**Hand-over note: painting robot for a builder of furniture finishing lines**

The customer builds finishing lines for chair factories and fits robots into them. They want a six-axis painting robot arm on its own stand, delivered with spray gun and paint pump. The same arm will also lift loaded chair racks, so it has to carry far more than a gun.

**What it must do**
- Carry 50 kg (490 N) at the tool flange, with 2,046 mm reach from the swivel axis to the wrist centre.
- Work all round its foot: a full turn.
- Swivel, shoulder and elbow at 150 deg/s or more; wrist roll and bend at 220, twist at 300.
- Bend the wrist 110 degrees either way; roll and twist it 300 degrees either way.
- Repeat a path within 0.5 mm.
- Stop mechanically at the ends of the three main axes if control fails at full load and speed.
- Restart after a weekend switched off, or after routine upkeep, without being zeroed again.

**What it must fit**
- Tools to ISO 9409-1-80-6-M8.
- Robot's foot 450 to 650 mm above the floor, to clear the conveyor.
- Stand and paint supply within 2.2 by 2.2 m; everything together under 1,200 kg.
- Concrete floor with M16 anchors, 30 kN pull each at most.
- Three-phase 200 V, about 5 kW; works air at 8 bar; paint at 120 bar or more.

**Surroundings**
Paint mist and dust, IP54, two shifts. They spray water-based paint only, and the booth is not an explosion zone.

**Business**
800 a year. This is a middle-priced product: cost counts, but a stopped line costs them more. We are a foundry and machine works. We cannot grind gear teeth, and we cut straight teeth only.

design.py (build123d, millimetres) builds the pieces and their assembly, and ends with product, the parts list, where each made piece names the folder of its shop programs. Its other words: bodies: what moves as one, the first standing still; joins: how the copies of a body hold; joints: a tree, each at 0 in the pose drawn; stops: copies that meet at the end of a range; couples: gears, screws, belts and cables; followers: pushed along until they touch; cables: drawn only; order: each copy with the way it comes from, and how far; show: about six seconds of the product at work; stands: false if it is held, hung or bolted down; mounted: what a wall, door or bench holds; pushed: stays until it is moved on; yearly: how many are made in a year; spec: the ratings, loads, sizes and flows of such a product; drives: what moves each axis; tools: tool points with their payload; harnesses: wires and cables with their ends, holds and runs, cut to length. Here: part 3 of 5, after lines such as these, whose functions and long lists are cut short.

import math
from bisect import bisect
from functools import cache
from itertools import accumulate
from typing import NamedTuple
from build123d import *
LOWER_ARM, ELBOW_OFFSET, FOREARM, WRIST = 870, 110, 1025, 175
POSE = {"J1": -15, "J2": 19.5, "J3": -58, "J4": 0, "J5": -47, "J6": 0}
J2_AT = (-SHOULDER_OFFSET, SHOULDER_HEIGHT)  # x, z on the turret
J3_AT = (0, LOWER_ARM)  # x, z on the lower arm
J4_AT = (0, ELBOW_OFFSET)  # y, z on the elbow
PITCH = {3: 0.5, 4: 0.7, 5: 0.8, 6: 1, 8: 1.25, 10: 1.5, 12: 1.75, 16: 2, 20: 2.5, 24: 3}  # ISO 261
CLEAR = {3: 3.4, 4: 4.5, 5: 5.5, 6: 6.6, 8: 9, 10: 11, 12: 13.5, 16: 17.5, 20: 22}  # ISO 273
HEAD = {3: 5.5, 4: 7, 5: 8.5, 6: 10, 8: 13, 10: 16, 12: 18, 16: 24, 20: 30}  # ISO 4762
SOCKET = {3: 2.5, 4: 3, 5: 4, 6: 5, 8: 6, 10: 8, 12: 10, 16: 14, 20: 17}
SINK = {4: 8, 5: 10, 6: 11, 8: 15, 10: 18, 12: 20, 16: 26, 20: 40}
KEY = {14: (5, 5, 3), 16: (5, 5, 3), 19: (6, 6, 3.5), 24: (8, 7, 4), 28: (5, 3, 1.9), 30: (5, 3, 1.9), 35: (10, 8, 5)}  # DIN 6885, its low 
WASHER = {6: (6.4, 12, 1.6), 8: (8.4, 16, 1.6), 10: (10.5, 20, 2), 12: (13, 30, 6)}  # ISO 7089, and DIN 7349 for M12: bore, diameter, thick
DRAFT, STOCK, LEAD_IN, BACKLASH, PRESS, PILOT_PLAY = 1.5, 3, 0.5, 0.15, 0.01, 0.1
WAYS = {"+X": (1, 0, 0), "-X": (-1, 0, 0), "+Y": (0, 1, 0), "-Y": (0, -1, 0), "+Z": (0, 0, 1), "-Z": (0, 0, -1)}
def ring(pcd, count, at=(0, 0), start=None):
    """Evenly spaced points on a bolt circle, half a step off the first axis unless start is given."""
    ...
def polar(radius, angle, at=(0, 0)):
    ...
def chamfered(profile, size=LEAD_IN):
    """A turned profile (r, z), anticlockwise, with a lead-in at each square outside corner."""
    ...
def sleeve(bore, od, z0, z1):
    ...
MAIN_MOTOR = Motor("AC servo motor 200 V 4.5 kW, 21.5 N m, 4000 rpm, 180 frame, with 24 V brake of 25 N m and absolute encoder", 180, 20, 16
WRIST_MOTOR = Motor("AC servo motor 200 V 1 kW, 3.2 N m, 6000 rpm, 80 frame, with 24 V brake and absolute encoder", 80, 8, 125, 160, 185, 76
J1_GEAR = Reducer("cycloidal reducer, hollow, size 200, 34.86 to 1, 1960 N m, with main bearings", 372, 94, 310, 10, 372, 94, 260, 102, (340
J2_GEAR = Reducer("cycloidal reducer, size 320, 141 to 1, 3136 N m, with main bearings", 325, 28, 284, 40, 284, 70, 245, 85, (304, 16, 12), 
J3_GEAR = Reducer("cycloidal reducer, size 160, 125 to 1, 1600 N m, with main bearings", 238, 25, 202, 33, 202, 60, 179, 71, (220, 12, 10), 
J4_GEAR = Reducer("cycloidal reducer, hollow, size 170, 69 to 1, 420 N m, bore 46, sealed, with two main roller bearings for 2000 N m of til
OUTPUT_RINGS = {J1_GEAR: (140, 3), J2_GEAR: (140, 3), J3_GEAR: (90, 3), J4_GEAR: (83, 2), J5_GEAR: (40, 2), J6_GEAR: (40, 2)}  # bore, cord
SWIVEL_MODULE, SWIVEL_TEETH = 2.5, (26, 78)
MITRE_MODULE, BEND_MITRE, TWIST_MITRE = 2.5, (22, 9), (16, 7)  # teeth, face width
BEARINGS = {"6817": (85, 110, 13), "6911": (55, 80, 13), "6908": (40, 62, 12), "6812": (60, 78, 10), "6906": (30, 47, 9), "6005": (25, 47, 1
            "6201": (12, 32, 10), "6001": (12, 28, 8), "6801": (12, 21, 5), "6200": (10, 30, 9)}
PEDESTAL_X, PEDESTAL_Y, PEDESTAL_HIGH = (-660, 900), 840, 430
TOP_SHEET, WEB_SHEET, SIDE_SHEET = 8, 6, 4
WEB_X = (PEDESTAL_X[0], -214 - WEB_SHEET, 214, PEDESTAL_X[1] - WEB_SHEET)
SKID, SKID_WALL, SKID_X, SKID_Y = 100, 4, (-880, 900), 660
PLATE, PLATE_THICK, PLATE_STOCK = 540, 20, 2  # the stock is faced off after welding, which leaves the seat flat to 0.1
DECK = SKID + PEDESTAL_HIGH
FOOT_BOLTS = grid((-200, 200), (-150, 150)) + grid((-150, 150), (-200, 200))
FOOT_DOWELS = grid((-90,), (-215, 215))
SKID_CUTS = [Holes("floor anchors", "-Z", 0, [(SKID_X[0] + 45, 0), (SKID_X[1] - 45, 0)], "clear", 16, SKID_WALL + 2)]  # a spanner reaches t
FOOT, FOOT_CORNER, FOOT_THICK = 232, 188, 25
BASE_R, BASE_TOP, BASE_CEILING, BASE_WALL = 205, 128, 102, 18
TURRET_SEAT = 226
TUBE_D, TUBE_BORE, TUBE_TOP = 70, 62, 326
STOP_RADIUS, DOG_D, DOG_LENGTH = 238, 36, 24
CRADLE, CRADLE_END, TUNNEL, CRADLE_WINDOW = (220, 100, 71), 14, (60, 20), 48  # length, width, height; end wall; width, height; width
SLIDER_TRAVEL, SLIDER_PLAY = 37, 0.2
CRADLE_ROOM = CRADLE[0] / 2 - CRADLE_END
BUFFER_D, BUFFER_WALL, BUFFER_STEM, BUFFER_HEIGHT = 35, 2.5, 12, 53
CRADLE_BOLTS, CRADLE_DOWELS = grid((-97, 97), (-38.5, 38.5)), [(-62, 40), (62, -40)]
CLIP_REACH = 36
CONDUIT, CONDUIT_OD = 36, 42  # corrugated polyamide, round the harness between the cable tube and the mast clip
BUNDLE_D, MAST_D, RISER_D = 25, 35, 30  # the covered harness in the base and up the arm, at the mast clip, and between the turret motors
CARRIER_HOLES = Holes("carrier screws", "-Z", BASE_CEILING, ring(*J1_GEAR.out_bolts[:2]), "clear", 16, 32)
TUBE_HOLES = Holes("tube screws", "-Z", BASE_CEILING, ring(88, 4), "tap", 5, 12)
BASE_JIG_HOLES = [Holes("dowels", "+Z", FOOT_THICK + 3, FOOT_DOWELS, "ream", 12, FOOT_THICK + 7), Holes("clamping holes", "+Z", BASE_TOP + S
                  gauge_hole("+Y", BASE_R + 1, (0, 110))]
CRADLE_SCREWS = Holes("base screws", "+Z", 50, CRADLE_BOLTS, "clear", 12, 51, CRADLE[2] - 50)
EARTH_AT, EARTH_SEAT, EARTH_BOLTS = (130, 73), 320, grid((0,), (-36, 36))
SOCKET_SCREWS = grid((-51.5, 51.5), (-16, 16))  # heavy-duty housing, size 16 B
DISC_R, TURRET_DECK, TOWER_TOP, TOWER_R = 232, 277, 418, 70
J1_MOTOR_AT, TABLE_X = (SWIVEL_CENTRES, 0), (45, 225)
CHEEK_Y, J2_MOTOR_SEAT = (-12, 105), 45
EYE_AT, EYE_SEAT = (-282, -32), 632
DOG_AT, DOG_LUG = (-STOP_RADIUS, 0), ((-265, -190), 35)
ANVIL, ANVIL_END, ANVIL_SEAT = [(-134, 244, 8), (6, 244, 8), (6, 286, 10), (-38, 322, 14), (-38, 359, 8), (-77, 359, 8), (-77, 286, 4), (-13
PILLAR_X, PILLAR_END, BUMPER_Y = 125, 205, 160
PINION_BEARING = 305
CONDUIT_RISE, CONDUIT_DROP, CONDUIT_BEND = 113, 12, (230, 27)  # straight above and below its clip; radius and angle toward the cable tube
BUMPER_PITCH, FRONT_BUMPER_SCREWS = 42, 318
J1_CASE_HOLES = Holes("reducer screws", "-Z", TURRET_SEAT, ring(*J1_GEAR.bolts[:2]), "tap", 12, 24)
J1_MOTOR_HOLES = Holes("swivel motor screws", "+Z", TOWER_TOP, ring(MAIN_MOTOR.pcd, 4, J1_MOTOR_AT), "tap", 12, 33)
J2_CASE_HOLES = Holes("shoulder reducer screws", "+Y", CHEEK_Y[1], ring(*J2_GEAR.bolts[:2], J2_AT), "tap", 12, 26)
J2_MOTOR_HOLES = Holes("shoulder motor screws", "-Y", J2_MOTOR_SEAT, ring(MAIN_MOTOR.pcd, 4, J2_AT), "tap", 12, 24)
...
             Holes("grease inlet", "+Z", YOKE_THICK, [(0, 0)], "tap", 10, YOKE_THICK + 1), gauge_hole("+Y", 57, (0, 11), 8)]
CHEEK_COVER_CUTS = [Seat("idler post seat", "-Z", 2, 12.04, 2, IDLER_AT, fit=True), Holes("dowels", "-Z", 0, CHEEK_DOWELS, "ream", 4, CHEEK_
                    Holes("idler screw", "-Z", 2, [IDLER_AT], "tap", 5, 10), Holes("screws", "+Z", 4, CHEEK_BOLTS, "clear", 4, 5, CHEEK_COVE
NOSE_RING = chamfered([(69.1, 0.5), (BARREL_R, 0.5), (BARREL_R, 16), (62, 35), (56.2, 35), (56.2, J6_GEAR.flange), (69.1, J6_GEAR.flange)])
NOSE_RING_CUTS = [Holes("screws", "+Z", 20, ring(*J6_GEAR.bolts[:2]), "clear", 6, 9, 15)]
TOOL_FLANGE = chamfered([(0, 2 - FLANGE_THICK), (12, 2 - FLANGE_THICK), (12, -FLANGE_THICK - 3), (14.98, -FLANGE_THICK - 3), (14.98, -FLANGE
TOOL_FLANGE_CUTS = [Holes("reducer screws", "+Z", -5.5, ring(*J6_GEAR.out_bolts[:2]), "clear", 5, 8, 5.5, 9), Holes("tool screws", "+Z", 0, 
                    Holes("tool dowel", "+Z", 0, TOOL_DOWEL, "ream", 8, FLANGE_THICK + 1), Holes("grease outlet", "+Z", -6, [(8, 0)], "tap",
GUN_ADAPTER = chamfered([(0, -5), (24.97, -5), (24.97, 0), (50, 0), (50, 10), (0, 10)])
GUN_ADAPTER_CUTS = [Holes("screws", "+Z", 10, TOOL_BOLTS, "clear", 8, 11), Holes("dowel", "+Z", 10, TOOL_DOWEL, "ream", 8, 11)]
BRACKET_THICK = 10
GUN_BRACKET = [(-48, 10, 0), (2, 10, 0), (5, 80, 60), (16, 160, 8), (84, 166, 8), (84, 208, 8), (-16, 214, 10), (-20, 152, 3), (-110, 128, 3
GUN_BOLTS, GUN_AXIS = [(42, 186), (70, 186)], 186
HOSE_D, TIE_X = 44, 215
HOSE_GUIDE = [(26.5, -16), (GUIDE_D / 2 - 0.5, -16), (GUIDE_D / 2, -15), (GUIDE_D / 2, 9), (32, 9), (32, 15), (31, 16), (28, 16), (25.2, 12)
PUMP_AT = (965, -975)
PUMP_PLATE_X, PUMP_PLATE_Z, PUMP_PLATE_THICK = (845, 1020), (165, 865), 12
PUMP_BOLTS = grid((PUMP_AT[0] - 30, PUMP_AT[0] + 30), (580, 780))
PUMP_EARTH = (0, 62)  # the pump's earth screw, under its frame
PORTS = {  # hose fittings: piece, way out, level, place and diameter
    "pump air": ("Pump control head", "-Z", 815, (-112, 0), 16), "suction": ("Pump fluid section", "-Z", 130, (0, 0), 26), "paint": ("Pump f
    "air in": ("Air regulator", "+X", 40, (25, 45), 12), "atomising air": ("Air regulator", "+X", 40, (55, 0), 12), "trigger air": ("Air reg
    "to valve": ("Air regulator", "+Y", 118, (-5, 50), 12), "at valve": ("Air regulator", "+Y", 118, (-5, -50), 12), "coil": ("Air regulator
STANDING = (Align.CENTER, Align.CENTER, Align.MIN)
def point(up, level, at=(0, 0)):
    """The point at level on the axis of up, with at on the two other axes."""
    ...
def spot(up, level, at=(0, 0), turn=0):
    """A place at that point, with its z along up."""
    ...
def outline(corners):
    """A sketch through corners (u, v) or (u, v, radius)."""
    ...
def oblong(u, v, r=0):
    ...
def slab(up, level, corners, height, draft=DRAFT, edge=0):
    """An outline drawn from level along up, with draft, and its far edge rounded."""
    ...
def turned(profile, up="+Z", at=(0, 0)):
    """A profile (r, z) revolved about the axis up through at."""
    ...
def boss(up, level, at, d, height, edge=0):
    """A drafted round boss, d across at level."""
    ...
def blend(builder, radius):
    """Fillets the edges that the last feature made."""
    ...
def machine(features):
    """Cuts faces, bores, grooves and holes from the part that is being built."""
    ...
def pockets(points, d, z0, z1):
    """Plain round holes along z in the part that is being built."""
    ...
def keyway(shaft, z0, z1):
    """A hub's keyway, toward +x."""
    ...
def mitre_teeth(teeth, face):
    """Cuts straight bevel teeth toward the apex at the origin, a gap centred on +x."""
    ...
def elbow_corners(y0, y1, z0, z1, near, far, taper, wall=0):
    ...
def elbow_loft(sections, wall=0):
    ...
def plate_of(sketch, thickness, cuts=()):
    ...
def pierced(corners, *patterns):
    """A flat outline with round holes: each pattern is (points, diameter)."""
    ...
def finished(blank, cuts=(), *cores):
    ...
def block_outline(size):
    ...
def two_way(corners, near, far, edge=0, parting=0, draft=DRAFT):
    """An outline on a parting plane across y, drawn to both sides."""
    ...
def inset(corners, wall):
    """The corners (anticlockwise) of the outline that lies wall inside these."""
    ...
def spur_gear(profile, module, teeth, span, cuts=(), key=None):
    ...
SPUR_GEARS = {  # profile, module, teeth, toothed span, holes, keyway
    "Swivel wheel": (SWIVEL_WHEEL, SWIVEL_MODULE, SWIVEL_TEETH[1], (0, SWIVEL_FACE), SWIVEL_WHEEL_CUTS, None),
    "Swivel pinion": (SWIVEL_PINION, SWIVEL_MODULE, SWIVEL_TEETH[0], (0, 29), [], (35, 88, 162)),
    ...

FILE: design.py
def make_bumper(name):
    corners, length = BUMPERS[name][:2]
    with BuildPart() as pad:
        extrude(Plane.XZ * outline(corners), length / 2, both=True)
        machine([bumper_holes(name)])
    return pad.part


# ================================================================ elbow
@cache
def elbow_skin():
    with BuildPart() as housing:
        add(elbow_loft(HOUSING_SECTIONS))
        with BuildPart(mode=Mode.INTERSECT):
            add(two_way(oblong((MOTOR_FACE - 5.8, 34), (-200, 300)), 220, 40, 0, ELBOW_PARTING, 1.1))
        add(turned([(0, J3_MOTOR_SEAT - STOCK), (DRUM_R - 1, J3_MOTOR_SEAT - STOCK, 6), (DRUM_R, ELBOW_PARTING), (DRUM_R - 1, ELBOW_FACE + 2), (0, ELBOW_FACE + 2)], "+Y"))
        for x, z in EARS.at:
            with Locations(Pos(x, 0, z) * Rot(0, 0 if z > DRUM_R else -math.degrees(math.atan2(z, x)), 0)):
                add(two_way(oblong((-40, 12), (-12, 12), 11), 5, ELBOW_FACE + 2 - ELBOW_PARTING, 0, ELBOW_PARTING))
        x, y = HOOD_CLIP.at[0]
        add(two_way(oblong((x - 17, x + 17), (232, 259), 6), ELBOW_PARTING - y + 16, 13, 3, ELBOW_PARTING))  # hose clip pad
        add(boss("-Y", -20, ELBOW_EYE.at[0], 34, 107, 3))  # lifting lug
        add(boss("-Y", ELBOW_FACE + 3, (0, 0), J3_GEAR.pilot - 2 * STOCK, ELBOW_FACE + 1 - ELBOW_PARTING, 5), mode=Mode.SUBTRACT)
    return housing.part


@cache
def elbow_casting():
    with BuildPart() as housing:
        add(elbow_skin())
        with BuildPart(mode=Mode.SUBTRACT):
            add(elbow_loft(HOUSING_SECTIONS, ELBOW_WALL))
            split(bisect_by=Plane.YZ.offset(MOTOR_FACE + 20))
            add(slab("+Y", -180, WINDOW, 220, 0, 8))
            add(slab("+X", MOTOR_FACE - 10, MOTOR_OPENING, 31, 0))
            x, y = HOOD_CLIP.at[0]
            add([turned([(0, J3_MOTOR_SEAT - STOCK), (DRUM_R + 1, J3_MOTOR_SEAT - STOCK, 5), (DRUM_R + 1, 100), (0, 100)], "+Y"), boss("-Y", -19, ELBOW_EYE.at[0], 35, 109, 3),
                 *[slab("+Z", z0, GUSSET, z1 - z0, 0) for z0, z1 in GUSSET_Z], slab("-Y", ELBOW_FACE, ELBOW_WEB, ELBOW_FACE - J3_MOTOR_SEAT, 0, 5),
                 slab("-Y", ELBOW_FACE, oblong((-110, 50), (60, 270)), SIDE_WALL, 0), slab("-Y", ELBOW_FACE, oblong((16, 80), (156, 184), 8), 34, 0, 3),
                 slab("-Y", ELBOW_FACE, oblong((x - 15, x + 15), (232, 270), 6), ELBOW_FACE - y + 14, edge=3)], mode=Mode.SUBTRACT)  # drum, ribs and bosses
            (x, z), r = BLOCK_AT, CABLE_BORE / 2 + 1
            add(slab("+Y", J3_MOTOR_SEAT - 10, oblong((x - 6, x + 50), (z - r, z + r), 12), CABLE_TROUGH - J3_MOTOR_SEAT + 10, 0, 10))
    return housing.part


def make_elbow_housing():
    return finished(elbow_casting(), ELBOW_CUTS)


def make_stop_block():
    return plate_of(block_outline(STOP_BLOCK), STOP_BLOCK[2], STOP_BLOCK_CUTS + STOP_BLOCK_JIG_HOLES)


def gear_room():
    with BuildPart() as room:
        add(slab("-X", CASE_FACE + 2, elbow_corners(*PLATE_SECTION[:2], -26, *PLATE_SECTION[3:], 12), 42, 8, 8))
        for points, d in ((CASE_BOLTS, 36), (CASE_DOWELS + PLATE_SCREWS.at, 26)):
            add([boss("+X", CASE_FACE - 42, at, d, 46) for at in points], mode=Mode.SUBTRACT)
        add(boss("-X", CASE_FACE, J4_AT, 110, 64, 5))
        add(boss("-X", CASE_FACE, J4_AT, 76, CASE_FACE - NOSE + 2))
    return room.solids().sort_by(SortBy.VOLUME)[-1]


def make_gear_case():
    return finished(elbow_loft(CASE_SECTIONS), GEAR_CASE_CUTS, gear_room())


def make_motor_plate(cuts=MOTOR_PLATE_CUTS):
    return plate_of(pierced(elbow_corners(*PLATE_SECTION), ([ROLL_AT, BEND_AT], 66), ([J4_AT], 43)), MOTOR_PLATE, cuts)


def make_motor_spacer():
    return finished(turned(MOTOR_SPACER), MOTOR_SPACER_CUTS)


def rear_shell(up, deep, slope=None):
    """Either half of the rear cover, drawn from the seam."""
    seam = REAR_COVER_Y[1]
    with BuildPart() as shell:
        add(slab(up, seam, REAR_COVER, deep, DRAFT, COVER_EDGE))
        if slope:
            split(bisect_by=slope)
        with BuildPart(mode=Mode.SUBTRACT):
            add(slab(up, seam, inset(REAR_COVER, COVER_WALL), deep - COVER_WALL, DRAFT, COVER_EDGE - COVER_WALL))
            if slope:
                split(bisect_by=slope.offset(COVER_WALL))
            with Locations(*[Pos(x, 0, z) * Rot(0, -angle, 0) for (x, z), angle in zip(LID_BOSSES, LID_BOSS_ANGLES)]):
                add(slab(up, seam, oblong((-8, 30), (-8, 8), 7.5), deep if slope else 22, -DRAFT, 0 if slope else 4), mode=Mode.SUBTRACT)
        add(slab(up, seam, COVER_MOUTH, deep, 0), mode=Mode.SUBTRACT)
    return shell.part


def rear_cover_casting():
    with BuildPart() as cover:
        add(rear_shell("+Y", REAR_COVER_Y[2] - REAR_COVER_Y[1]))
        add(turned(sleeve(0, 2 * DRUM_R + 6, 36, 120), "+Y"), mode=Mode.SUBTRACT)
        add(slab("+Y", 36, oblong((-200, 35), (-200, 0)), 80, 0), mode=Mode.SUBTRACT)
    return cover.part


def make_rear_cover():
    return finished(rear_cover_casting(), REAR_COVER_CUTS)


def rear_lid_casting():
    return rear_shell("-Y", REAR_COVER_Y[1] - REAR_COVER_Y[0], LID_FRONT)


def make_rear_lid():
    return finished(rear_lid_casting(), [LID_SCREWS])


def make_wrist_pinion():
    return spur_gear(*SPUR_GEARS["Wrist pinion"])


def make_pinion_spacer():
    return finished(turned(PINION_SPACER))


def make_roll_wheel():
    return spur_gear(*SPUR_GEARS["Roll wheel"])


def make_bend_wheel():
    return spur_gear(*SPUR_GEARS["Bend wheel"])


# ================================================================ forearm and wrist
def forearm_skin():
    with BuildPart() as forearm:
        add(turned(FOREARM_SKIN, "+X"))
        add([slab(up, 0, oblong(*FOREARM_PAD, 3), 14, edge=2) for up in ("+Z", "-Z")])
        add(slab("-Z", 0, oblong((DRAIN_AT[0] - 13, DRAIN_AT[0] + 13), (-78, -50), 5), 14 - DRAIN_AT[1], edge=4))
    return forearm.part

def make_forearm():
    return finished(forearm_skin(), FOREARM_CUTS, turned(FOREARM_CORE, "+X"))


def make_bend_tube():
    return finished(turned(BEND_TUBE), BEND_TUBE_CUTS)


def make_twist_shaft():
    return finished(turned(TWIST_PROFILE), TWIST_SHAFT_CUTS)


def make_tail_spacer(name):
    return finished(turned(TAIL_SPACERS[name]))


def wrist_skin():
    with BuildPart() as wrist:
        add(turned(WRIST_NECK, "+X"))
        add(turned(WRIST_HEAD, "+Y"))
        blend(wrist, 6)
    return wrist.part


def wrist_core():
    with BuildPart() as core:
        add(turned([(0, 0), (27, 0), (27, 58), (28, 62), (28, WRIST_JOINT + 50), (0, WRIST_JOINT + 54)], "+X"))
        add(turned([(0, -113), (19, -110), (19, -31, 2), (33, -31, 5), (33, 20, 5), (27, 29, 3), (27, J5_SEAT - 1), (52, J5_SEAT - 1), (52, J5_SEAT + 3), (58, J5_SEAT + 3), (58, 90), (0, 100)], "+Y"))
    return core.part


def make_wrist_housing():
    with BuildPart() as wrist:
        add(wrist_skin())
        add(wrist_core(), mode=Mode.SUBTRACT)
        add(turned(WRIST_BORE, "+X"), mode=Mode.SUBTRACT)
        machine(WRIST_CUTS)
    return wrist.part


def make_bearing_sleeve():
    return finished(turned(BEARING_SLEEVE))


def make_seal_sleeve():
    return finished(turned(SEAL_SLEEVE))


def mitre_gear(profile, mitre, cuts=(), key=None):
    with BuildPart() as gear:
        add(turned(profile))
        mitre_teeth(*mitre)
        machine(cuts)
        if key:
            keyway(*key)
    return gear.part


MITRE_GEARS = {  # profile, teeth and face, holes, keyway
    "Bend mitre pinion": (BEND_PINION, BEND_MITRE, [], (28, -80, -45)),
    "Bend mitre gear": (BEND_MITRE_SHAFT, BEND_MITRE, BEND_MITRE_CUTS, None),
    "Twist mitre pinion": (TWIST_PINION, TWIST_MITRE, TWIST_PINION_CUTS, None),
    "Cross mitre gear": (CROSS_MITRE_SHAFT, TWIST_MITRE, CROSS_MITRE_CUTS, None),
    "Output mitre gear": (OUTPUT_MITRE_SHAFT, TWIST_MITRE, OUTPUT_MITRE_CUTS, None)}


def make_bend_mitre_pinion():
    return mitre_gear(*MITRE_GEARS["Bend mitre pinion"])


def make_bend_mitre_gear():
    return mitre_gear(*MITRE_GEARS["Bend mitre gear"])


def make_twist_mitre_pinion():
    return mitre_gear(*MITRE_GEARS["Twist mitre pinion"])


def make_cross_mitre_gear():
    return mitre_gear(*MITRE_GEARS["Cross mitre gear"])


def make_output_mitre_gear():
    return mitre_gear(*MITRE_GEARS["Output mitre gear"])


def make_train_gear():
    return spur_gear(*SPUR_GEARS["Train gear"])


def make_idler_gear():
    return spur_gear(*SPUR_GEARS["Idler gear"])


def make_idler_post():
    return finished(turned(IDLER_POST))


def tilt_casting():
    with BuildPart() as tilt:
        add(turned([(0, 82), (28, 84, 10), (52, 95, 20), (BARREL_R, 112, 6), (BARREL_R, 2 - J6_SEAT), (0, 4 - J6_SEAT)], "-X"))
        add(turned([(0, -60), (30, -60), (30, 10, 10), (0, 11)], "+Y", LAY_AT))  # mitre box
        with BuildPart():  # cheek, drafted from the parting at z = 0
            add(slab("-Y", TILT_CHEEK[0] + 2, [(x - 3 * (x < 0), z, r) for x, z, r in TILT_OUTLINE], 50, 0))
            add(slab("+X", -130, [(TILT_CHEEK[0] + 1, 0), (TILT_CHEEK[0] - 0.5, 60), (TILT_CHEEK[1] - 2, 60), (TILT_CHEEK[1] - 3.5, 0), (TILT_CHEEK[1] - 2, -60), (TILT_CHEEK[0] - 0.5, -60)], 190, 0), mode=Mode.INTERSECT)
        pad = [(J6_SEAT - 3, 30, 0), (-100, 30, 0), (-85, 56, 10), (-85, YOKE_SEAT + 4, 0), (J6_SEAT - 3, YOKE_SEAT + 4, 0)]
        add([slab(up, 0, pad, 39) for up in ("+Z", "-Z")])
    return tilt.part


def make_tilt_body():
    return finished(tilt_casting(), TILT_CUTS)


def rounded_plate(corners, thickness, edge, cuts):
    with BuildPart() as plate:
        extrude(outline(corners), thickness)
        fillet(plate.faces().sort_by(Axis.Z)[-1].edges(), edge)
        machine(cuts)
    return plate.part


def make_yoke():
    return rounded_plate(YOKE_OUTLINE, YOKE_THICK, YOKE_EDGE, YOKE_CUTS)


def make_cheek_cover():
    return rounded_plate(TILT_OUTLINE, CHEEK_COVER, CHEEK_EDGE, CHEEK_COVER_CUTS)


def make_nose_ring():
    return finished(turned(NOSE_RING), NOSE_RING_CUTS)


def make_tool_flange():
    return finished(turned(TOOL_FLANGE), TOOL_FLANGE_CUTS)


def make_gun_adapter():
    return finished(turned(GUN_ADAPTER), GUN_ADAPTER_CUTS)


def make_hose_guide():
    return finished(turned(HOSE_GUIDE))


def make_gun_bracket():
    return plate_of(pierced(GUN_BRACKET, (GUN_BOLTS, CLEAR[8])), BRACKET_THICK)


# ================================================================ bought parts
def hex_socket(across, top, depth):
    add(Solid.extrude(Pos(0, 0, top) * outline(ring(across / math.cos(math.radians(30)), 6)), (0, 0, -depth)), mode=Mode.SUBTRACT)


def cap_screw(d, length):  # ISO 4762
    with BuildPart() as screw:
        add(turned([(0, -length), (d / 2, -length), (d / 2, 0), (HEAD[d] / 2, 0), (HEAD[d] / 2, 0.9 * d), (HEAD[d] / 2 - 0.1 * d, d), (0, d)]))
        hex_socket(SOCKET[d], d, 0.55 * d)
    return screw.part


def sems_screw(d, length):  # ISO 10644, with the small washer of ISO 10673
    thick = WASHER[d][2]
    with BuildPart() as screw:
        add(up_by(thick) * cap_screw(d, length))
        Cylinder(HEAD[d] / 2 + 0.5, thick, align=STANDING)
    return screw.part


def set_screw(d, length):  # ISO 4026
    with BuildPart() as screw:
        add(turned(sleeve(0, d, -length, 0)))
        hex_socket(d / 2, 0, 0.4 * length)
    return screw.part


def make_foot_bolt():  # ISO 4017 M20 x 50
    with BuildPart() as bolt:
        with BuildSketch():
            RegularPolygon(15, 6, major_radius=False)
        extrude(amount=12.5)
        add(turned(sleeve(0, 20, -50, 0)))
    return bolt.part


def washer(bore, od, thick):
    return finished(turned(sleeve(bore, od, 0, thick)))


def dowel(d, length, bore=0):
    return finished(turned(chamfered(sleeve(bore, d, 0, length), d / 10)))


def parallel_key(shaft, length):  # DIN 6885 A
    width, height, _ = KEY[shaft]
    return plate_of(outline(oblong((-width / 2, width / 2), (-length / 2, length / 2), width / 2)), height)


def circlip(bore, od):
    with BuildPart() as clip:
        add(turned(sleeve(bore, od, 0, 1.75)))
        Box(od, 5, 4, align=(Align.MIN, Align.CENTER, Align.CENTER), mode=Mode.SUBTRACT)
    return clip.part


def bearing_ring(number, inner):
    """Either ring of a ball bearing; the row of balls is drawn with the inner one"""
    d, od, width = BEARINGS[number]
    wall = (od - d) / 2
    with BuildPart() as race:
        with BuildSketch(Plane.XZ):
            Polygon(*chamfered(sleeve(d, d + 0.64 * wall, 0, width) if inner else sleeve(od - 0.64 * wall, od, 0, width), 0.4), align=None)
            with Locations(((d + od) / 4, width / 2)):
                Circle(0.27 * wall + (0 if inner else 0.1), mode=Mode.ADD if inner else Mode.SUBTRACT)
        revolve(axis=Axis.Z)
    return race.part


def lip_seal(d, od, width):  # DIN 3760 A
    r, R, rim = d / 2, od / 2, min((od - d) / 7, 2)
    return finished(turned([(r + 1, 0), (R, 0), (R, width), (R - rim, width), (R - rim, 2), (r + 3, 2), (r + 3, width - 1), (r + 0.8, width - 1), (r, width - 2.5)]))


def o_ring(bore, cord):
    with BuildPart() as seal:
        Torus((bore + cord) / 2, cord / 2)
    return seal.part


def eye_bolt(d, outer, inner, collar, high, length):  # DIN 580
    with BuildPart() as eye:
        add(turned([(0, -length), (d / 2, -length), (d / 2, 0), (collar / 2, 0), (collar / 2, d / 4), (d / 3, 0.75 * d), (0, 0.75 * d)]))
        with Locations(Plane.XZ * Pos(0, high - outer / 2 + 1.5)):
            Torus((outer + inner) / 4, (outer - inner) / 4)
    return eye.part


def p_clip(d, reach=CLIP_REACH, screw=8):
    """A rubber-lined clip: its screw at the origin, its loop along y."""
    with BuildPart() as clip:
        with BuildSketch(Plane.XZ):
            with Locations((-screw - 2, 0)):
                Rectangle(reach + screw + 4, 2.5, align=Align.MIN)
            with Locations((reach, d / 2 + 3.5)):
                Circle(d / 2 + 3)
                Circle(d / 2, mode=Mode.SUBTRACT)
        extrude(amount=9, both=True)
        pockets([(0, 0)], CLEAR[screw], 0, 3)
    return clip.part


def conduit():
    """Its corrugations are left out"""
    with BuildPart() as tube:
        with BuildLine(Plane.YZ):
            Line((CONDUIT_RISE, 0), (-CONDUIT_DROP, 0))
            CenterArc((-CONDUIT_DROP, -CONDUIT_BEND[0]), CONDUIT_BEND[0], 90, CONDUIT_BEND[1])
        with BuildSketch(Plane.XZ.offset(-CONDUIT_RISE)):
            Circle(CONDUIT_OD / 2)
            Circle(CONDUIT / 2, mode=Mode.SUBTRACT)
        sweep()
    return tube.part


def motor_section(m):
    with BuildSketch() as shape:
        RectangleRounded(m.frame, m.frame, 4)
        side = m.frame / 2 - m.pcd / math.sqrt(8) + HEAD[m.screw] / 2 + 1.5
        with GridLocations(m.frame, m.frame, 2, 2):
            RectangleRounded(2 * side, 2 * side, HEAD[m.screw] / 2, mode=Mode.SUBTRACT)
    return shape.sketch


def motor_sockets(m):
    """Mouth, way out and diameter of the power socket and of the encoder socket."""
    if m is WRIST_MOTOR:
        return [((20, 0, m.length + 10), "+Z", 20), ((-20, 0, m.length + 10), "+Z", 15)]
    return [((m.frame / 2 + 18, -10, (m.stator + m.brake) / 2), "-Y", 26), ((m.cap / 2 + 11, -10, (m.brake + m.length) / 2), "-Y", 15)]


def motor_socket(m, k):
    (x, y, z), out, d = motor_sockets(m)[k]
    with Locations(Plane((x, y, z), z_dir=WAYS[out])):
        Cylinder(d / 2, 16, align=(Align.CENTER, Align.CENTER, Align.MAX))
    if out == "-Y":
        add(slab("+X", x - d, oblong((y + 14, y + 22 + d), (z - d / 2 - 3, z + d / 2 + 3), 5), 1.5 * d + 2, 0, 3))


def motor_stator(m):
    with BuildPart() as stator:
        with BuildSketch():
            RectangleRounded(m.frame, m.frame, m.frame / 14)
        extrude(amount=m.flange)
        extrude(motor_section(m), m.stator)
        add(turned(chamfered(sleeve(0, m.pilot, -4, 2))))
        flutes = [Rot(0, 0, a) * Pos(m.frame / 2, k * m.frame / 8, (m.flange + m.stator) / 2) for a in (0, 90, 180, 270) for k in (-1, 0, 1)]
        with Locations(*flutes):
            Box(m.frame / 30, m.frame / 22, m.stator - m.flange - 24, mode=Mode.SUBTRACT)
        pockets(ring(m.pcd, 4), CLEAR[m.screw], 0, m.flange)
        pockets([(0, 0)], m.shaft + 6.1, -4, m.stator)
        pockets([(0, 0)], 0.52 * m.frame + 1.5, m.flange + 8, m.stator - 14)
    return stator.part


def motor_key(m):
    """Middle and length of the key on the motor's shaft."""
    return {35: (-46, 56), 24: (-32, 40), 19: (-26, 22)}[m.shaft]


def motor_rotor(m):
    with BuildPart() as rotor:
        for d, z0, z1 in ((m.shaft, -m.shaft_length, 0), (m.shaft + 6, -SHAFT_SHOULDER, m.brake - 2), (0.52 * m.frame, m.flange + 8.3, m.stator - 14.3),
                          (0.55 * m.frame, m.stator + 4, m.stator + 9), (9, m.stator, m.brake + 12), (0.45 * m.cap, m.brake + 10, m.brake + 12)):  # shaft, magnets, brake disc, code disc
            with Locations((0, 0, z0)):
                Cylinder(d / 2, z1 - z0, align=STANDING)
        machine([keyseat(m.shaft, *motor_key(m))])
        if m.end_thread:
            pockets([(0, 0)], m.end_thread, -m.shaft_length, 26 - m.shaft_length)
    return rotor.part


def motor_brake(m):
    with BuildPart() as brake:
        extrude(Pos(0, 0, m.stator) * motor_section(m), m.brake - m.stator)
        chamfer(brake.edges().filter_by(Plane.XY), 1)
        if m is not WRIST_MOTOR:
            motor_socket(m, 0)
        pockets([(0, 0)], m.shaft + 8, m.stator, m.brake)
        pockets([(0, 0)], 0.55 * m.frame + 4, m.stator, m.stator + 9.3)
    return brake.part


def motor_encoder(m):
    with BuildPart() as encoder:
        add(slab("+Z", m.brake, oblong((-m.cap / 2, m.cap / 2), (-m.cap / 2, m.cap / 2), 0.49 * m.cap if m is WRIST_MOTOR else m.cap / 4), m.length - m.brake, 2, 5))
        for k in (0, 1)[m is not WRIST_MOTOR:]:
            motor_socket(m, k)
        pockets([(0, 0)], 0.45 * m.cap + 8, m.brake, m.brake + 14)
    return encoder.part


def vee(r, z, size, way=1):
    """A row of rolling elements on a profile that runs up (1) or down (-1)."""
    return [(r, z - way * size), (r + size, z), (r, z + way * size)]


def cyclo_case(g):
    bore, groove = g.out_d / 2 + 0.3, -min(g.below - 5, 12)
    with BuildPart() as case:
        outside = [(g.od / 2, g.flange), (g.body / 2, g.flange), (g.body / 2, g.top)] if g.top > g.flange else [(g.od / 2, g.top)]
        add(turned(chamfered([(bore, -g.below), (g.pilot / 2, -g.below), (g.pilot / 2, groove - 2), (g.pilot / 2 - 2.5, groove - 2), (g.pilot / 2 - 2.5, groove + 2), (g.pilot / 2, groove + 2),
                              (g.pilot / 2, 0), (g.od / 2, 0), *outside, (bore, g.top), *vee(bore, g.top - 14, 8, -1), *vee(bore, 12 - g.below, 8, -1)])))
        pockets(ring(*g.bolts[:2]), CLEAR[g.bolts[2]], 0, g.flange)
        if g is J1_GEAR:
            pockets(ring(*g.bolts[:2]), SINK[12], 60, g.flange)
    return case.part


def output_holes(g):
    """The tapped holes in a reducer's output face: points, thread, mouth and end."""
    return ring(*g.out_bolts[:2]), g.out_bolts[2], g.out_z, g.out_z - {5: 11, 8: 18, 10: 14, 12: 24, 16: 28}[g.out_bolts[2]]


def output_face(g):
    points, d, mouth, end = output_holes(g)
    pockets(points, d, end, mouth)
    bore, cord = OUTPUT_RINGS[g]
    add(turned(sleeve(bore - 0.35 * cord, bore + 2.35 * cord, mouth - 0.8 * cord, mouth)), mode=Mode.SUBTRACT)  # O-ring groove, 20 % squeeze


def cyclo_carrier(g, bore):
    r, middle = g.out_d / 2, (g.top - g.below) / 2
    discs = [p for z in (-20, -1, 18) for p in ((r, middle + z), (r - 12, middle + z), (r - 12, middle + z + 2), (r, middle + z + 2))]
    with BuildPart() as carrier:
        add(turned([(0, 1 - g.below), (r, 1 - g.below), *vee(r, 12 - g.below, 8), *discs, *vee(r, g.top - 14, 8), (r, g.out_z - 1), (r - 1, g.out_z), (0, g.out_z)]))
        pockets([(0, 0)], bore, -g.below, 61 if g is J1_GEAR else g.out_z)
        if g is J1_GEAR:
            pockets([(0, 0)], TUBE_D + 1, 0, g.out_z)
        output_face(g)
    return carrier.part


def make_j1_reducer_centre_gear():
    with BuildPart() as gear:
        add(turned(chamfered([(36.5, -71), (42.5 + PRESS, -71), (42.5 + PRESS, -58), (45, -58), (45, -26), (73, -26), (73, -12), (46, -12), (46, 60.7), (36.5, 60.7)])))
        pockets(SWIVEL_WHEEL_CUTS[0].at, 8, -26, -12)
    return gear.part


def input_gear(m, od, stem):
    """A cycloidal reducer's input gear, as it sits on its motor's shaft."""
    end = -m.shaft_length
    with BuildPart() as gear:
        add(turned(chamfered([(CLEAR[m.end_thread] / 2, end - 40), (stem / 2, end - 40), (stem / 2, end - 7), (od / 2, end - 7), (od / 2, -6), (m.shaft / 2, -6), (m.shaft / 2, end - 1), (CLEAR[m.end_thread] / 2, end - 1)])))
        keyway(m.shaft, end, -6)
    return gear.part


def make_j4_reducer_case():
    g, bore = J4_GEAR, J4_GEAR.out_d / 2 + 0.3
    with BuildPart() as case:
        add(turned(chamfered([(32.1, -g.below), (g.pilot / 2, -g.below), (g.pilot / 2, 0), (g.od / 2, 0), (g.od / 2, g.flange), (g.body / 2, g.flange), (g.body / 2, g.top),
                              (bore, g.top), *vee(bore, g.top - 10, 4, -1), *vee(bore, 14 - g.below, 4, -1), (bore, 5 - g.below), (32.1, 5 - g.below)])))
        pockets(ring(*g.bolts[:2]), CLEAR[g.bolts[2]], 0, g.flange)
    return case.part


def make_j4_reducer_carrier():
    g, r = J4_GEAR, J4_GEAR.out_d / 2
    with BuildPart() as carrier:
        add(turned([(32.1, 5.3 - g.below), (r, 5.3 - g.below), *vee(r, 14 - g.below, 4), *vee(r, g.top - 10, 4), (r, g.out_z - 0.5), (r - 0.5, g.out_z), (32.1, g.out_z),
                    (32.1, -8), (38.2, -8), (38.2, -30), (32.1, -30)]))
        output_face(g)
    return carrier.part


def make_j4_reducer_input_shaft():
    with BuildPart() as shaft:
        add(turned(chamfered([(23, -J4_GEAR.below), (32, -J4_GEAR.below), (32, -29.8), (38, -29.8), (38, -8.2), (32, -8.2), (32, 53), (23, 53)])))
        pockets(ROLL_WHEEL_CUTS[0].at, 4, 43, 53)
    return shaft.part


def wave_housing(g, mouth):
    bore, cup, floor = g.out_d / 2 + 0.3, g.out_d / 2 - 4, output_holes(g)[3] - 3
    with BuildPart() as housing:
        add(turned(chamfered([(mouth / 2, -g.below), (g.pilot / 2, -g.below), (g.pilot / 2, 0), (g.od / 2, 0), (g.od / 2, g.flange), (g.body / 2, g.flange), (g.body / 2, g.top), (bore, g.top),
                              *vee(bore, (floor + g.top) / 2, 4, -1), (bore, floor - 0.3), (cup + 2, floor - 0.3), (cup + 2, 16), (cup + 0.2, 16), (cup + 0.2, 1), (mouth / 2, 1)])))
        pockets(ring(*g.bolts[:2]), CLEAR[g.bolts[2]], 0, g.flange)
    return housing.part


def wave_flexspline(g):
    r, cup, floor = g.out_d / 2, g.out_d / 2 - 4, output_holes(g)[3] - 3
    with BuildPart() as spline:
        add(turned([(cup - 1, 2), (cup, 2), (cup, floor), (r, floor), *vee(r, (floor + g.top) / 2, 4), (r, g.out_z - 0.5), (r - 0.5, g.out_z), (15, g.out_z), (15, floor), (cup - 1, floor)]))
        output_face(g)
    return spline.part


def wave_generator(g, hub):
    r, end = g.out_d / 2 - 5.2, WAVE_HUB[g]
    with BuildPart() as generator:
        add(turned(chamfered([(7, -g.below), (hub / 2, -g.below), (hub / 2, 2), (r, 2), (r, 14), (13, 14), (13, end), (7, end)])))
        keyway(14, -g.below, end)
        pockets(ring(hub + 10, 4), 6, 2, 14)  # grease passes here
    return generator.part


def make_standoff():
    with BuildPart() as standoff:
        with BuildSketch():
            RegularPolygon(2.75, 6, major_radius=False)
        extrude(amount=8)
        add(turned(sleeve(0, 3, -4, 0)))
        pockets([(0, 0)], 3, 2, 8)
    return standoff.part


def make_earth_bar():
    with BuildPart() as bar:
        Box(12, 86, 10, align=STANDING)
        pockets(EARTH_BOLTS, CLEAR[6], 0, 10)
    return bar.part


def make_coupling():
    return finished(turned(chamfered([(6, 0), (19, 0), (19, 19), (17, 19), (17, 27), (19, 27), (19, 50), (9.5, 50), (9.5, 21), (6, 21)])))


def make_base_socket():
    with BuildPart() as socket:
        add(slab("+Z", 0, oblong((-56.5, 56.5), (-21.5, 21.5), 4), 4, 0))
        add(slab("+Z", 0, oblong((-46.5, 46.5), (-21.5, 21.5), 6), 29, 0))
        add(slab("+Z", -14, oblong((-42, 42), (-17, 17), 3), 14, 0))
        pockets(SOCKET_SCREWS, CLEAR[4], 0, 4)
    return socket.part


def make_supply_plug():
    with BuildPart() as plug:
        add(slab("+Z", 0, oblong((-46.5, 46.5), (-21.5, 21.5), 10), 76, 2, 6))
        add(turned([(0, 70), (18, 70), (18, 96), (21, 96), (21, 118), (19, 120), (19, 140), (21, 140), (21, 160), (14, 172), (0, 172)]))
        with Locations(*[spot("+Y", -25, (x, 10)) for x in (-26, 26)]):  # latch pegs; the socket's levers are left out
            Cylinder(3.5, 50, align=STANDING)
    return plug.part


def make_grommet():
    r, bore = CABLE_BORE / 2 + 0.2, BUNDLE_D / 2
    return finished(turned([(bore, -24), (r - 1, -24), (r, -21), (r, 0), (r + 4, 0), (r + 4, 4, 1), (r, 16, 1), (bore + 2, 16, 1), (bore, 6)]))


def make_spray_gun():
    with BuildPart() as gun:
        add(slab("+Y", 28, oblong((-44, 0), (-20, 20), 5), 72, 0, 2))
        add(turned([(0, 98), (15, 98), (15, 108), (21, 108, 2), (21, 126, 2), (14, 128), (12, 136), (3, 138), (0, 138)], "+Y", (-22, 0)))  # air cap
        add([slab("+Y", 124, oblong((-28, -16), (z - 5, z + 5), 3), 26, 4) for z in (-13, 13)])  # fan air horns
        add([turned(sleeve(0, d, 8, 30), "+Y", at) for d, at in ((14, (-22, 9)), (11, (-31, -8)), (11, (-13, -8)))])  # paint, atomising air and trigger air
        add(turned(chamfered(sleeve(0, 20, 18, 42), 2), "-Z", (-22, 58)))  # fan control
        with Locations(Plane.YZ.offset(-22) * Pos(108, -24)):  # guard
            Torus(21, 4.5)
        with Locations(*[spot("-X", 0, (y, 0)) for y, _ in GUN_BOLTS]):
            Cylinder(4, 13, align=STANDING, mode=Mode.SUBTRACT)
    return gun.part


def make_hose_tie():
    with BuildPart() as tie:
        for grow, mode in ((1.5, Mode.ADD), (0, Mode.SUBTRACT)):
            big, small, rise = 50.5 + grow, HOSE_D / 2 + grow, 51 + HOSE_D / 2
            lean = math.degrees(math.asin((big - small) / rise))
            a, b = polar(big, lean), polar(small, lean, (0, rise))
            with BuildSketch(Plane.YZ):
                with BuildLine():
                    ThreePointArc((-a[0], a[1]), (0, -big), a)
                    Line(a, b)
                    ThreePointArc(b, (0, rise + small), (-b[0], b[1]))
                    Line((-b[0], b[1]), (-a[0], a[1]))
                make_face()
            extrude(amount=8, mode=mode)
        with Locations((4, -54.5, 0)):
            Box(12, 7, 12)
    return tie.part


PUMP_BACK = -PEDESTAL_Y - PUMP_PLATE_THICK - PUMP_AT[1]


def fittings(piece):
    add([boss(up, level - 26 * sum(WAYS[up]), at, d, 26) for name, up, level, at, d in PORTS.values() if name == piece])


def make_pump_frame():
    with BuildPart() as frame:
        add(turned([(0, 425), (80, 425, 6), (80, 455, 6), (68, 462), (72, 560), (86, 566, 3), (86, 590), (0, 590)]))
        add(turned([(0, 720), (88, 720), (88, 765, 14), (60, 795, 14), (30, 800), (0, 800)]))
        for d, z0, z1 in ((20, 425, 450), (100.2, 584, 726), (20, 775, 800)):
            pockets([(0, 0)], d, z0, z1)
        pockets([PUMP_EARTH], 6, 425, 440)
        with PolarLocations(0, 2, start_angle=15):  # windows to the rod's coupling
            add(slab("+X", 45, oblong((-27, 27), (472, 556), 20), 30, 0), mode=Mode.SUBTRACT)
        with Locations(Rot(0, 0, -55)):  # exhaust
            add(boss("+X", 70, (0, 760), 32, 34, 5))
        add(slab("-Y", PUMP_BACK, oblong((-46, 46), (540, 800), 8), 22, 0))
        add([slab("-Y", PUMP_BACK, oblong((-16, 16), z, 4), 70, 0) for z in ((545, 586), (724, 770))])
        with Locations(*[spot("-Y", PUMP_BACK, (x - PUMP_AT[0], z)) for x, z in PUMP_BOLTS]):
            Cylinder(6, 22, align=STANDING, mode=Mode.SUBTRACT)
    return frame.part


def make_pump_cylinder():
    return finished(turned([(0, 585), (50, 585), (50, 590), (85, 590, 4), (85, 720, 4), (50, 720), (50, 725), (0, 725)]))


def make_pump_fluid_section():
    with BuildPart() as fluid:
        add(turned([(0, 150), (16, 150), (16, 165), (27, 165, 2), (27, 215, 2), (23, 217), (23, 385), (30, 388, 2), (30, 425), (10, 425), (10, 445), (0, 445)]))
        fittings("Pump fluid section")
    return fluid.part


def make_pump_control_head():
    with BuildPart() as head:
        shape = [(-76, 802, 8), (76, 802, 8), (78, 930, 30), (50, 978, 24), (-50, 978, 24), (-78, 930, 30)]
        add([*two_way(shape, 38, 38, 5), turned([(0, 780), (10, 780), (10, 800), (28, 800), (28, 810), (0, 810)])])
        add(slab("-Y", -30, oblong((-30, 30), (838, 962), 12), 16, edge=4))
        add([slab("-Y", -43, oblong((-23, 23), z, 5), 4, 0) for z in ((845, 868), (908, 955))], mode=Mode.SUBTRACT)  # windows
        add([slab("-Y", -30, oblong((x - 1.5, x + 1.5), (812, 968)), 11, 0) for x in (-33, 33)])  # ribs
        add([boss("-Y", -30, (x, 895), 34, 22, 3) for x in (-53, 53)])
        add(slab("-X", -70, oblong((-11, 11), (836, 858), 5), 54, 0, 3))  # air inlet elbow
        fittings("Pump control head")
    return head.part


def make_air_regulator():
    with BuildPart() as regulator:
        add(slab("+Y", 0, oblong((-36, 24), (-70, 70), 8), 105, 0, 5))
        add([boss("-X", -34, at, 36, 14, 4) for at in ((28, 34), (74, 34), (52, -28))])  # gauges and knob
        fittings("Air regulator")
        with Locations(*[spot("+Y", 0, (0, z)) for z in (-40, 40)]):
            Cylinder(6, 22, align=STANDING, mode=Mode.SUBTRACT)
    return regulator.part


FLOOR = Location()
BASE = Pos(0, 0, DECK + PLATE_THICK)
TURRET = BASE * Rot(0, 0, POSE["J1"])
LOWER = TURRET * Pos(J2_AT[0], 0, J2_AT[1]) * Rot(0, POSE["J2"], 0)
ELBOW = LOWER * Pos(0, 0, LOWER_ARM) * Rot(0, POSE["J3"], 0)
FORE = ELBOW * Pos(-FOREARM, *J4_AT)
TILT = FORE * Rot(0, POSE["J5"], 0)
FLANGE = TILT * spot("-X", -WRIST)
FLIP = Rot(180, 0, 0)
FRAME = {"base": BASE, "turret": TURRET, "lower arm": LOWER, "elbow": ELBOW, "forearm": FORE, "tilt": TILT, "flange": FLANGE}


def where(frame, *p):
    return [round(v, 3) for v in (frame * Pos(*(p or (0, 0, 0)))).position]


def way(frame, *v):
    return [round(c, 6) for c in ((frame * Pos(*(v or (0, 0, 1)))).position - frame.position).normalized()]


def up_by(z):
    return Pos(0, 0, z)


def meshed(angle, teeth, mate_teeth, toward):
    """The angle at which a spur gear's mate, lying toward that direction, is in mesh with it."""
    return toward + 180 + (180 - (angle - toward) * teeth) / mate_teeth


# ================================================================ pieces, where their copies sit, what joins them, and the order of assembly
BLUE, GREY, BLACK = "#14498f paint", "#85888b paint", "black paint"
STEEL, GEAR_STEEL, CAST_ALLOY, ALLOY = "mild steel S235", "case-hardening steel 16MnCr5", "aluminium A356", "aluminium 6061-T6"

MADE = {
    (STEEL, GREY): ["Pedestal top", "Pedestal side", "Pedestal web", "Pedestal stiffener", "Mounting plate", "Pump plate"],
    (STEEL, BLACK): ["Skid", "Anchor pad"],
    (STEEL, "zinc steel"): ["Clip angle"],
    (STEEL, BLUE): ["Connector plate", "Battery plate"],
    (STEEL, "#6d6a62 paint"): ["Gun adapter", "Gun bracket"],
    ("cast iron", BLUE): ["Base"],
    ("ductile iron", BLUE): ["Turret"],
    (CAST_ALLOY, BLUE): ["Connector box", "Turret cover", "Lower arm", "Elbow housing", "Gear case", "Rear cover", "Rear lid", "Forearm", "Wrist housing", "Tilt body"],
    (ALLOY, BLUE): ["Arm cover", "Motor plate", "Yoke", "Cheek cover", "Nose ring"],
    (ALLOY, "black anodised aluminium"): ["Motor spacer"],
    (ALLOY, "aluminium"): ["Bearing sleeve"],
    ("steel C45", "blackened steel"): ["Stop cradle", "Stop block", "Idler post"],
    (STEEL, "blackened steel"): ["Stop buffer"],
    ("TPU", "black plastic"): list(BUMPERS),  # polyurethane, 95 Shore A
    ("alloy steel 42CrMo4", "blackened steel"): ["Stop slider", "Stop dog"],  # from quenched and tempered bar
    ("steel C45", "bright steel"): ["Cable tube", "Bend tube", "Twist shaft", "Tool flange", "Pinion spacer", *TAIL_SPACERS],
    ("bearing steel 100Cr6", "bright steel"): ["Seal sleeve"],
    ("acetal (POM)", "black plastic"): ["Tube liner"],
    ("acetal (POM)", "white plastic"): ["Hose guide"],
    ("foam", "black rubber"): ["Duct plug"],  # closed-cell EPDM
    (GEAR_STEEL, "bright steel"): [*SPUR_GEARS, *MITRE_GEARS],
    ("FR4", "green plastic"): ["Battery board"]}
PIECES = {name: {"folder": name.lower().replace(" ", "_"), "material": material, "finish": finish} for (material, finish), names in MADE.items() for name in names}
PLACES, SPOTS, BODIES, JOINS = {}, {}, {"base": []}, []


def place(name, link, *places):
    """Sets copies of a piece on a link, and gives their names."""
    names = []
    for at in places:
        PLACES.setdefault(name, []).append(at)
        names.append(f"{name}-{len(PLACES[name])}")
        SPOTS[names[-1]] = at
    BODIES.setdefault(link, []).extend(names)
    return names


def bought(name, sold_as, material=None, finish=None, grams=None, **more):
    PIECES[name] = {"bought": sold_as, **{k: v for k, v in dict(material=material, finish=finish, grams=grams, **more).items() if v}}
    return name


def threads(points, d, mouth, end, up="+Z", male=False):
    return [{"male": male, "d": d, "pitch": PITCH[d], "from": point(up, mouth, p), "to": point(up, end, p)} for p in points]


def join(copies, other, how):
    JOINS.extend([c, other, how] for c in copies)
    return copies


def put(copies, frame=None, side="+Z", travel=60):
    """A step of the order: these copies come in from that side of a frame, which is their own if none is given."""
    return {"put": copies, "from": way(SPOTS[copies[0]] if frame is None else frame, *WAYS[side]), "travel": travel}


def one_by_one(step):
    return [{**step, "put": [copy]} for copy in step["put"]]


def group(name, first, *steps):
    return {"group": name, "steps": [{"put": first}, *steps]}


def screws_at(link, d, length, *places, sunk=0):
    """Class 12.9, tightened to torque (that of class 8.8 on aluminium, but for the M12 on their thick washers)
    with a locking and sealing compound, which is listed as no join"""
    return put(place(bought(f"Screw M{d}x{length}", f"ISO4762 M{d}x{length}", finish="blackened steel"), link, *places), travel=length + sunk + 5)


def bright_screw(link, hole, length):
    """A zinc-plated screw that shuts a tapped hole."""
    size = f"M{hole.size}x{length}"
    return put(place(bought(f"Zinc screw {size}", f"ISO4762 {size}", finish="zinc steel"), link, FRAME[link] * spot(hole.up, hole.level, hole.at[0])), travel=length + 5)


def screws(link, holes, length, grip=0, frame=None):
    """Cap screws in these holes, their heads grip above the holes' level."""
    return screws_at(link, holes.size, length, *[(frame or FRAME[link]) * spot(holes.up, holes.level, at) * up_by(grip) for at in holes.at], sunk=holes.sink)


def washered_screws(link, holes, length, frame=None):
    """Cap screws on hardened washers, where their heads would sink into cast aluminium or polyurethane."""
    d, (bore, od, thick) = holes.size, WASHER[holes.size]
    name = bought(f"Washer M{d}", f"ISO7089 M{d}" if d < 12 else f"heavy washer DIN 7349 for M{d}, {bore} x {od} x {thick}, steel 300 HV", "steel", "blackened steel")
    return [put(place(name, link, *[(frame or FRAME[link]) * spot(holes.up, holes.level, at) for at in holes.at]), travel=holes.sink + 10), screws(link, holes, length, thick, frame)]


def end_screw(link, at, d=5, length=10):
    """A large washer and the screw that holds a gear on its shaft."""
    od, thick = {5: (20, 1.2), 6: (28, 3), 10: (40, 3)}[d]
    disc = place(bought(f"End washer M{d}", f"large washer M{d}, {od} x {thick}, zinc steel", "steel", "zinc steel"), link, at)
    return [put(disc), screws_at(link, d, length, at * up_by(thick))]


def dowels(link, d, length, up, level, points, into):
    return put(join(place(bought(f"Dowel {d}x{length}", f"ISO2338 {d}x{length}"), link, *[FRAME[link] * spot(up, level, at) for at in points]), into, "press"), travel=length)


def plugs(link, holes, frame=None):
    """Set screws with thread sealant. To grease a room, a nipple takes the place of its inlet's, and its outlet's is taken out."""
    size = f"M{holes.size}x{holes.size}"
    return put(place(bought(f"Set screw {size}", f"ISO4026 {size}", finish="zinc steel"), link, *[(frame or FRAME[link]) * spot(holes.up, holes.level, at) for at in holes.at]), travel=holes.sink + 15)


def key(link, shaft_copy, shaft, seat):
    length, (width, height, _) = round(seat.v[1] - seat.v[0]), KEY[shaft]
    name = bought(f"Key {width}x{length}", f"round-ended feather key {width} x {height} x {length}, steel C45", "steel", "bright steel")
    return put(join(place(name, link, SPOTS[shaft_copy] * spot("+X", seat.level, (0, sum(seat.v) / 2))), shaft_copy, "press"), travel=15)


def bearing(number, at, inner, outer, kind="sealed"):
    """Both rings of a bearing; inner and outer are (link, the copy that the ring is pressed to or None). Open ones run in the grease of their gears.
    Pressed outer rings also get retaining compound, which is listed with the press"""
    sold_as = "{} ball bearing {}{} C3, {} x {} x {}".format(kind, number, {"sealed": "-2RS", "shielded": "-2Z", "open": ""}[kind], *BEARINGS[number])
    rings = []
    for which, (link, seat) in (("inner", inner), ("outer", outer)):
        rings += place(bought(f"{'Open bearing' if kind == 'open' else 'Bearing'} {number} {which} ring", sold_as, "bearing steel", "bright steel"), link, at)
        if seat:
            join(rings[-1:], seat, "press")
    return rings


def seal(d, od, width, link, at, housing):
    """Drawn as fitted, without the oversize of its rubber rim and the undersize of its lip"""
    return join(place(bought(f"Lip seal {d}x{od}x{width}", f"rotary shaft seal {d} x {od} x {width}, type A, fkm", "rubber FKM", "black rubber"), link, at), housing, "press")


def clips(d, link, *places, length=16):
    name = bought(f"Clip {d}", f"rubber-lined P-clip DIN 3016, {d} x 18, for M8", "steel", "zinc steel")
    return [put(place(name, link, *places), travel=20), screws_at(link, 8, length, *[at * up_by(2.5) for at in places])]


def motor(size, m, link, rotor_link, at, turn=0):
    """The four parts of a servo motor; the rotor comes last."""
    parts = [place(bought(f"{size} motor {part}", m.name, material, BLACK, grams), link, at)[0]
             for part, material, grams in (("stator", "steel", m.grams[0]), ("brake", "steel", m.grams[2]), ("encoder", "aluminium", m.grams[3]))]
    end = threads([(0, 0)], m.end_thread, -m.shaft_length, 26 - m.shaft_length) if m.end_thread else None
    return parts + place(bought(f"{size} motor rotor", m.name, "steel", "bright steel", m.grams[1], threads=end), rotor_link, at * Rot(0, 0, turn))


def shaft_key(m, link, parts):
    return key(link, parts[-1], m.shaft, keyseat(m.shaft, *motor_key(m)))


def reducer(joint, g, names, links, places, finish="grey steel", input_threads=None):
    """Housing, output and input of a reducer unit."""
    extras = [None, threads(*output_holes(g)), input_threads]
    return [place(bought(f"{joint} reducer {name}", g.name, "alloy steel", "bright steel" if k else finish, g.grams[k], threads=extras[k]), link, at)[0]
            for k, (name, link, at) in enumerate(zip(names, links, places))]


def ring_seal(bore, cord, link, at, side="+Z", travel=60):
    return put(place(bought(f"O-ring {bore}x{cord}", f"ORING {bore}x{cord}"), link, at), side=side, travel=travel)


def pilot_seal(g, link, at):
    return ring_seal(g.pilot - 5, 3, link, at * up_by(-min(g.below - 5, 12)), "-Z")


def output_seal(g, link, unit, travel=60):
    bore, cord = OUTPUT_RINGS[g]
    return ring_seal(bore, cord, link, SPOTS[unit[1]] * up_by(g.out_z - 0.4 * cord), travel=travel)


def stop_buffer(inward):
    """A crush cup is lowered into the cradle's window, and its stem is drawn into the end wall."""
    at = STOP_AT * spot(inward, -sum(WAYS[inward]) * CRADLE_ROOM, (0, BUFFER_HEIGHT))
    return [{"put": place("Stop buffer", "base", at), "path": [[20 * c for c in way(at)], [0, 0, 60]]}, *end_screw("base", at * up_by(-CRADLE_END) * FLIP)]


def bumper(name, link, at, length):
    """A bumper, and the washers and screws that lie sunk in it below its stroke."""
    return [put(place(name, link, at)), *washered_screws(link, bumper_holes(name), length, at)]


CYCLO_PARTS, WAVE_PARTS = ("case", "carrier", "input gear"), ("housing", "flexspline", "wave generator")

# Motor flanges, wrist reducer seats, the roll wheel, the motor plate, the cheek cover and the plates of the connector box
# are set on liquid gasket, which is no piece here

# ---- pedestal: MIG fillet welds, painted afterwards
SKIDS = place("Skid", "base", Pos(0, -SKID_Y, 0), Pos(0, SKID_Y, 0))
pedestal_steps = [
    {"put": SKIDS},
    *[put(join(place("Anchor pad", "base", SPOTS[skid] * Pos(*at, SKID_WALL)), skid, "weld"), side=side, travel=100) for skid in SKIDS for at, side in zip(SKID_CUTS[0].at, ("-X", "+X"))],
    put(join(join(place("Pedestal web", "base", *[spot("+X", x) for x in WEB_X]), "Skid-1", "weld"), "Skid-2", "weld"), FLOOR),
    *[put(join(place("Pedestal stiffener", "base", SPOTS[skid] * spot("-Y", WEB_SHEET / 2)), skid, "weld"), FLOOR) for skid in SKIDS],
    put(place("Pedestal top", "base", up_by(DECK - TOP_SHEET))),
    put(join(place("Pedestal side", "base", spot("-Y", SIDE_SHEET - PEDESTAL_Y)), "Pedestal top-1", "weld")),
    put(join(place("Pedestal side", "base", spot("-Y", PEDESTAL_Y)), "Pedestal top-1", "weld"), side="-Z"),
    put(join(place("Mounting plate", "base", up_by(DECK)), "Pedestal top-1", "weld")),
    put(join(place("Pump plate", "base", spot("-Y", -PEDESTAL_Y)), "Pedestal side-1", "weld"))]
for sheet_copy in ("Pedestal top-1", "Pedestal side-1", "Pedestal side-2"):
    join([f"Pedestal web-{k + 1}" for k in range(len(WEB_X))], sheet_copy, "weld")
for sheet_copy in ("Pedestal top-1", "Pedestal web-2", "Pedestal web-3"):
    join(["Pedestal stiffener-1", "Pedestal stiffener-2"], sheet_copy, "weld")

# ---- J1
J1_SEAT = spot("-Z", TURRET_SEAT)
J1_MOTOR = TURRET * spot("+Z", TOWER_TOP, J1_MOTOR_AT, -90)
j1_unit = reducer("J1", J1_GEAR, ("case", "carrier", "centre gear"), ("turret", "base", "swivel wheel"), (TURRET * J1_SEAT, BASE * J1_SEAT, TURRET * J1_SEAT), BLUE, threads(SWIVEL_WHEEL_CUTS[0].at, 8, -26, -12))
j1_motor = motor("Main", MAIN_MOTOR, "turret", "J1 rotor", J1_MOTOR, 90 + meshed(0, *SWIVEL_TEETH[::-1], 0))
J1_ROTOR = SPOTS[j1_motor[-1]]
STOP_AT = BASE * spot("+Z", BASE_TOP, (STOP_RADIUS, 0), 90)
swivel_steps = [
    group("swivel gear", j1_unit, pilot_seal(J1_GEAR, "turret", TURRET * J1_SEAT), output_seal(J1_GEAR, "base", j1_unit),
          put(place("Swivel wheel", "swivel wheel", TURRET * up_by(SWIVEL_WHEEL_SEAT))),
          screws("swivel wheel", SWIVEL_WHEEL_CUTS[0], 30, frame=SPOTS["Swivel wheel-1"]),
          put(bearing("6817", TURRET * up_by(284), ("swivel wheel", j1_unit[2]), ("turret", "Turret-1")))),
    group("stop cradle", place("Stop cradle", "base", STOP_AT), *stop_buffer("+X"), *stop_buffer("-X"),
          put(place("Stop slider", "stop slider", STOP_AT * up_by(SLIDER_PLAY / 2)), side="-Z", travel=100)),
    group("base casting", place("Base", "base", BASE),
          plugs("base", BASE_JIG_HOLES[1]._replace(level=BASE_TOP)),
          dowels("base", 12, 30, "+Z", BASE_TOP - 15, [where(STOP_AT, u, v, 0)[:2] for u, v in CRADLE_DOWELS], "Base-1"),
          put(["@stop cradle"], BASE, travel=100), screws("base", CRADLE_SCREWS, 70, frame=STOP_AT)),
    group("cable tube", place("Cable tube", "base", BASE * up_by(BASE_CEILING)), put(join(place("Tube liner", "base", BASE * up_by(TUBE_TOP)), "Cable tube-1", "press"))),
    group("swivel", place("Turret", "turret", TURRET),
          put(seal(70, 90, 10, "turret", TURRET * spot("-Z", 310), "Turret-1"), travel=100),
          put(join(place("Stop dog", "turret", TURRET * spot("-Z", TURRET_SEAT, DOG_AT)), "Turret-1", "press")),
          *bumper("Front bumper", "turret", TURRET * spot("-X", ANVIL_SEAT[0], (BUMPER_Y, FRONT_BUMPER_SCREWS), -90), 25), *bumper("Rear bumper", "turret", TURRET * spot("+Z", TOWER_TOP, (PILLAR_X, BUMPER_Y)), 25),
          put(["@swivel gear"], TURRET, "-Z", 100), screws("turret", J1_CASE_HOLES, 80, 60),
          put(["@base casting"], BASE, "-Z"), screws("base", CARRIER_HOLES, 45),
          ring_seal(TUBE_D, 3, "base", BASE * up_by(BASE_CEILING + 1.2), "-Z", 120),
          put(["@cable tube"], BASE, "-Z", 340), screws("base", TUBE_HOLES, 16, 6)),
    dowels("base", 12, 30, "+Z", -18, FOOT_DOWELS, "Mounting plate-1"),
    put(["@swivel"], BASE),
    *one_by_one(put(place(bought("Foot washer", "ISO7089 M20"), "base", *[BASE * spot("+Z", FOOT_THICK, at) for at in FOOT_BOLTS]), travel=120)),
    *one_by_one(put(place(bought("Foot bolt", "ISO4017 M20x50", finish="zinc steel"), "base", *[BASE * spot("+Z", FOOT_THICK + 3, at) for at in FOOT_BOLTS]), travel=150)),
    group("swivel pinion", place("Swivel pinion", "J1 rotor", J1_ROTOR * up_by(-168)),
          put(bearing("6911", TURRET * spot("+Z", PINION_BEARING, J1_MOTOR_AT), ("J1 rotor", "Swivel pinion-1"), ("turret", None)), travel=120)),
    group("swivel motor", j1_motor, shaft_key(MAIN_MOTOR, "J1 rotor", j1_motor), put(["@swivel pinion"], TURRET, "-Z", 90),
          *end_screw("J1 rotor", J1_ROTOR * up_by(-MAIN_MOTOR.shaft_length - 1) * FLIP, 10, 25)),
    put(["@swivel motor"], TURRET, travel=200), screws("turret", J1_MOTOR_HOLES, 40, MAIN_MOTOR.flange),
    *[plugs("turret", holes) for holes in TURRET_PLUGS[:2]], bright_screw("turret", TURRET_PLUGS[2], 12),
    put(place(bought("Eye bolt M16", "eye bolt DIN580 M16, 700 kg, steel C15E, zinc-plated", "steel", "zinc steel", 273, threads=threads([(0, 0)], 16, 0, -27, male=True)), "turret", TURRET * spot("+Z", EYE_SEAT, EYE_AT)))]

# ---- J2
J2_SEAT = spot("+Y", CHEEK_Y[1], J2_AT)
J2_MOTOR = TURRET * spot("-Y", J2_MOTOR_SEAT, J2_AT)
j2_unit = reducer("J2", J2_GEAR, CYCLO_PARTS, ("turret", "lower arm", "J2 rotor"), (TURRET * J2_SEAT, LOWER * spot("+Y", CHEEK_Y[1]), J2_MOTOR))
j2_motor = motor("Main", MAIN_MOTOR, "turret", "J2 rotor", J2_MOTOR)
shoulder_steps = [
    put(seal(52, 72, 8, "turret", TURRET * spot("+Y", 53, J2_AT), "Turret-1")),
    group("shoulder gear", j2_unit[:2], pilot_seal(J2_GEAR, "turret", TURRET * J2_SEAT), output_seal(J2_GEAR, "lower arm", j2_unit)),
    put(["@shoulder gear"], TURRET, "+Y"), screws("turret", J2_CASE_HOLES, 50, J2_GEAR.flange),
    group("shoulder motor", j2_motor, shaft_key(MAIN_MOTOR, "J2 rotor", j2_motor), put(j2_unit[2:], side="-Z", travel=90),
          screws_at("J2 rotor", 10, 60, J2_MOTOR * up_by(-MAIN_MOTOR.shaft_length - 40) * FLIP)),
    put(["@shoulder motor"], TURRET, "-Y", 220), screws("turret", J2_MOTOR_HOLES, 35, MAIN_MOTOR.flange),
    put(place("Lower arm", "lower arm", LOWER), side="+Y", travel=160), *washered_screws("lower arm", J2_OUT_HOLES, 40),
    put(place("Arm cover", "lower arm", LOWER * spot("-Y", ARM_FAR + HATCH_SHEET)), side="-Z"), screws("lower arm", HATCH_SCREWS, 12, HATCH_SHEET),
    *[plugs("lower arm", holes) for holes in ARM_PLUGS]]

# ---- J3
J3_MOTOR = ELBOW * spot("-Y", J3_MOTOR_SEAT)
BLOCK = ELBOW * spot("+Y", ELBOW_FACE, BLOCK_AT)
j3_unit = reducer("J3", J3_GEAR, CYCLO_PARTS, ("elbow", "lower arm", "J3 rotor"), (ELBOW * spot("+Y", ELBOW_FACE), LOWER * spot("+Y", ELBOW_FACE, J3_AT), J3_MOTOR))
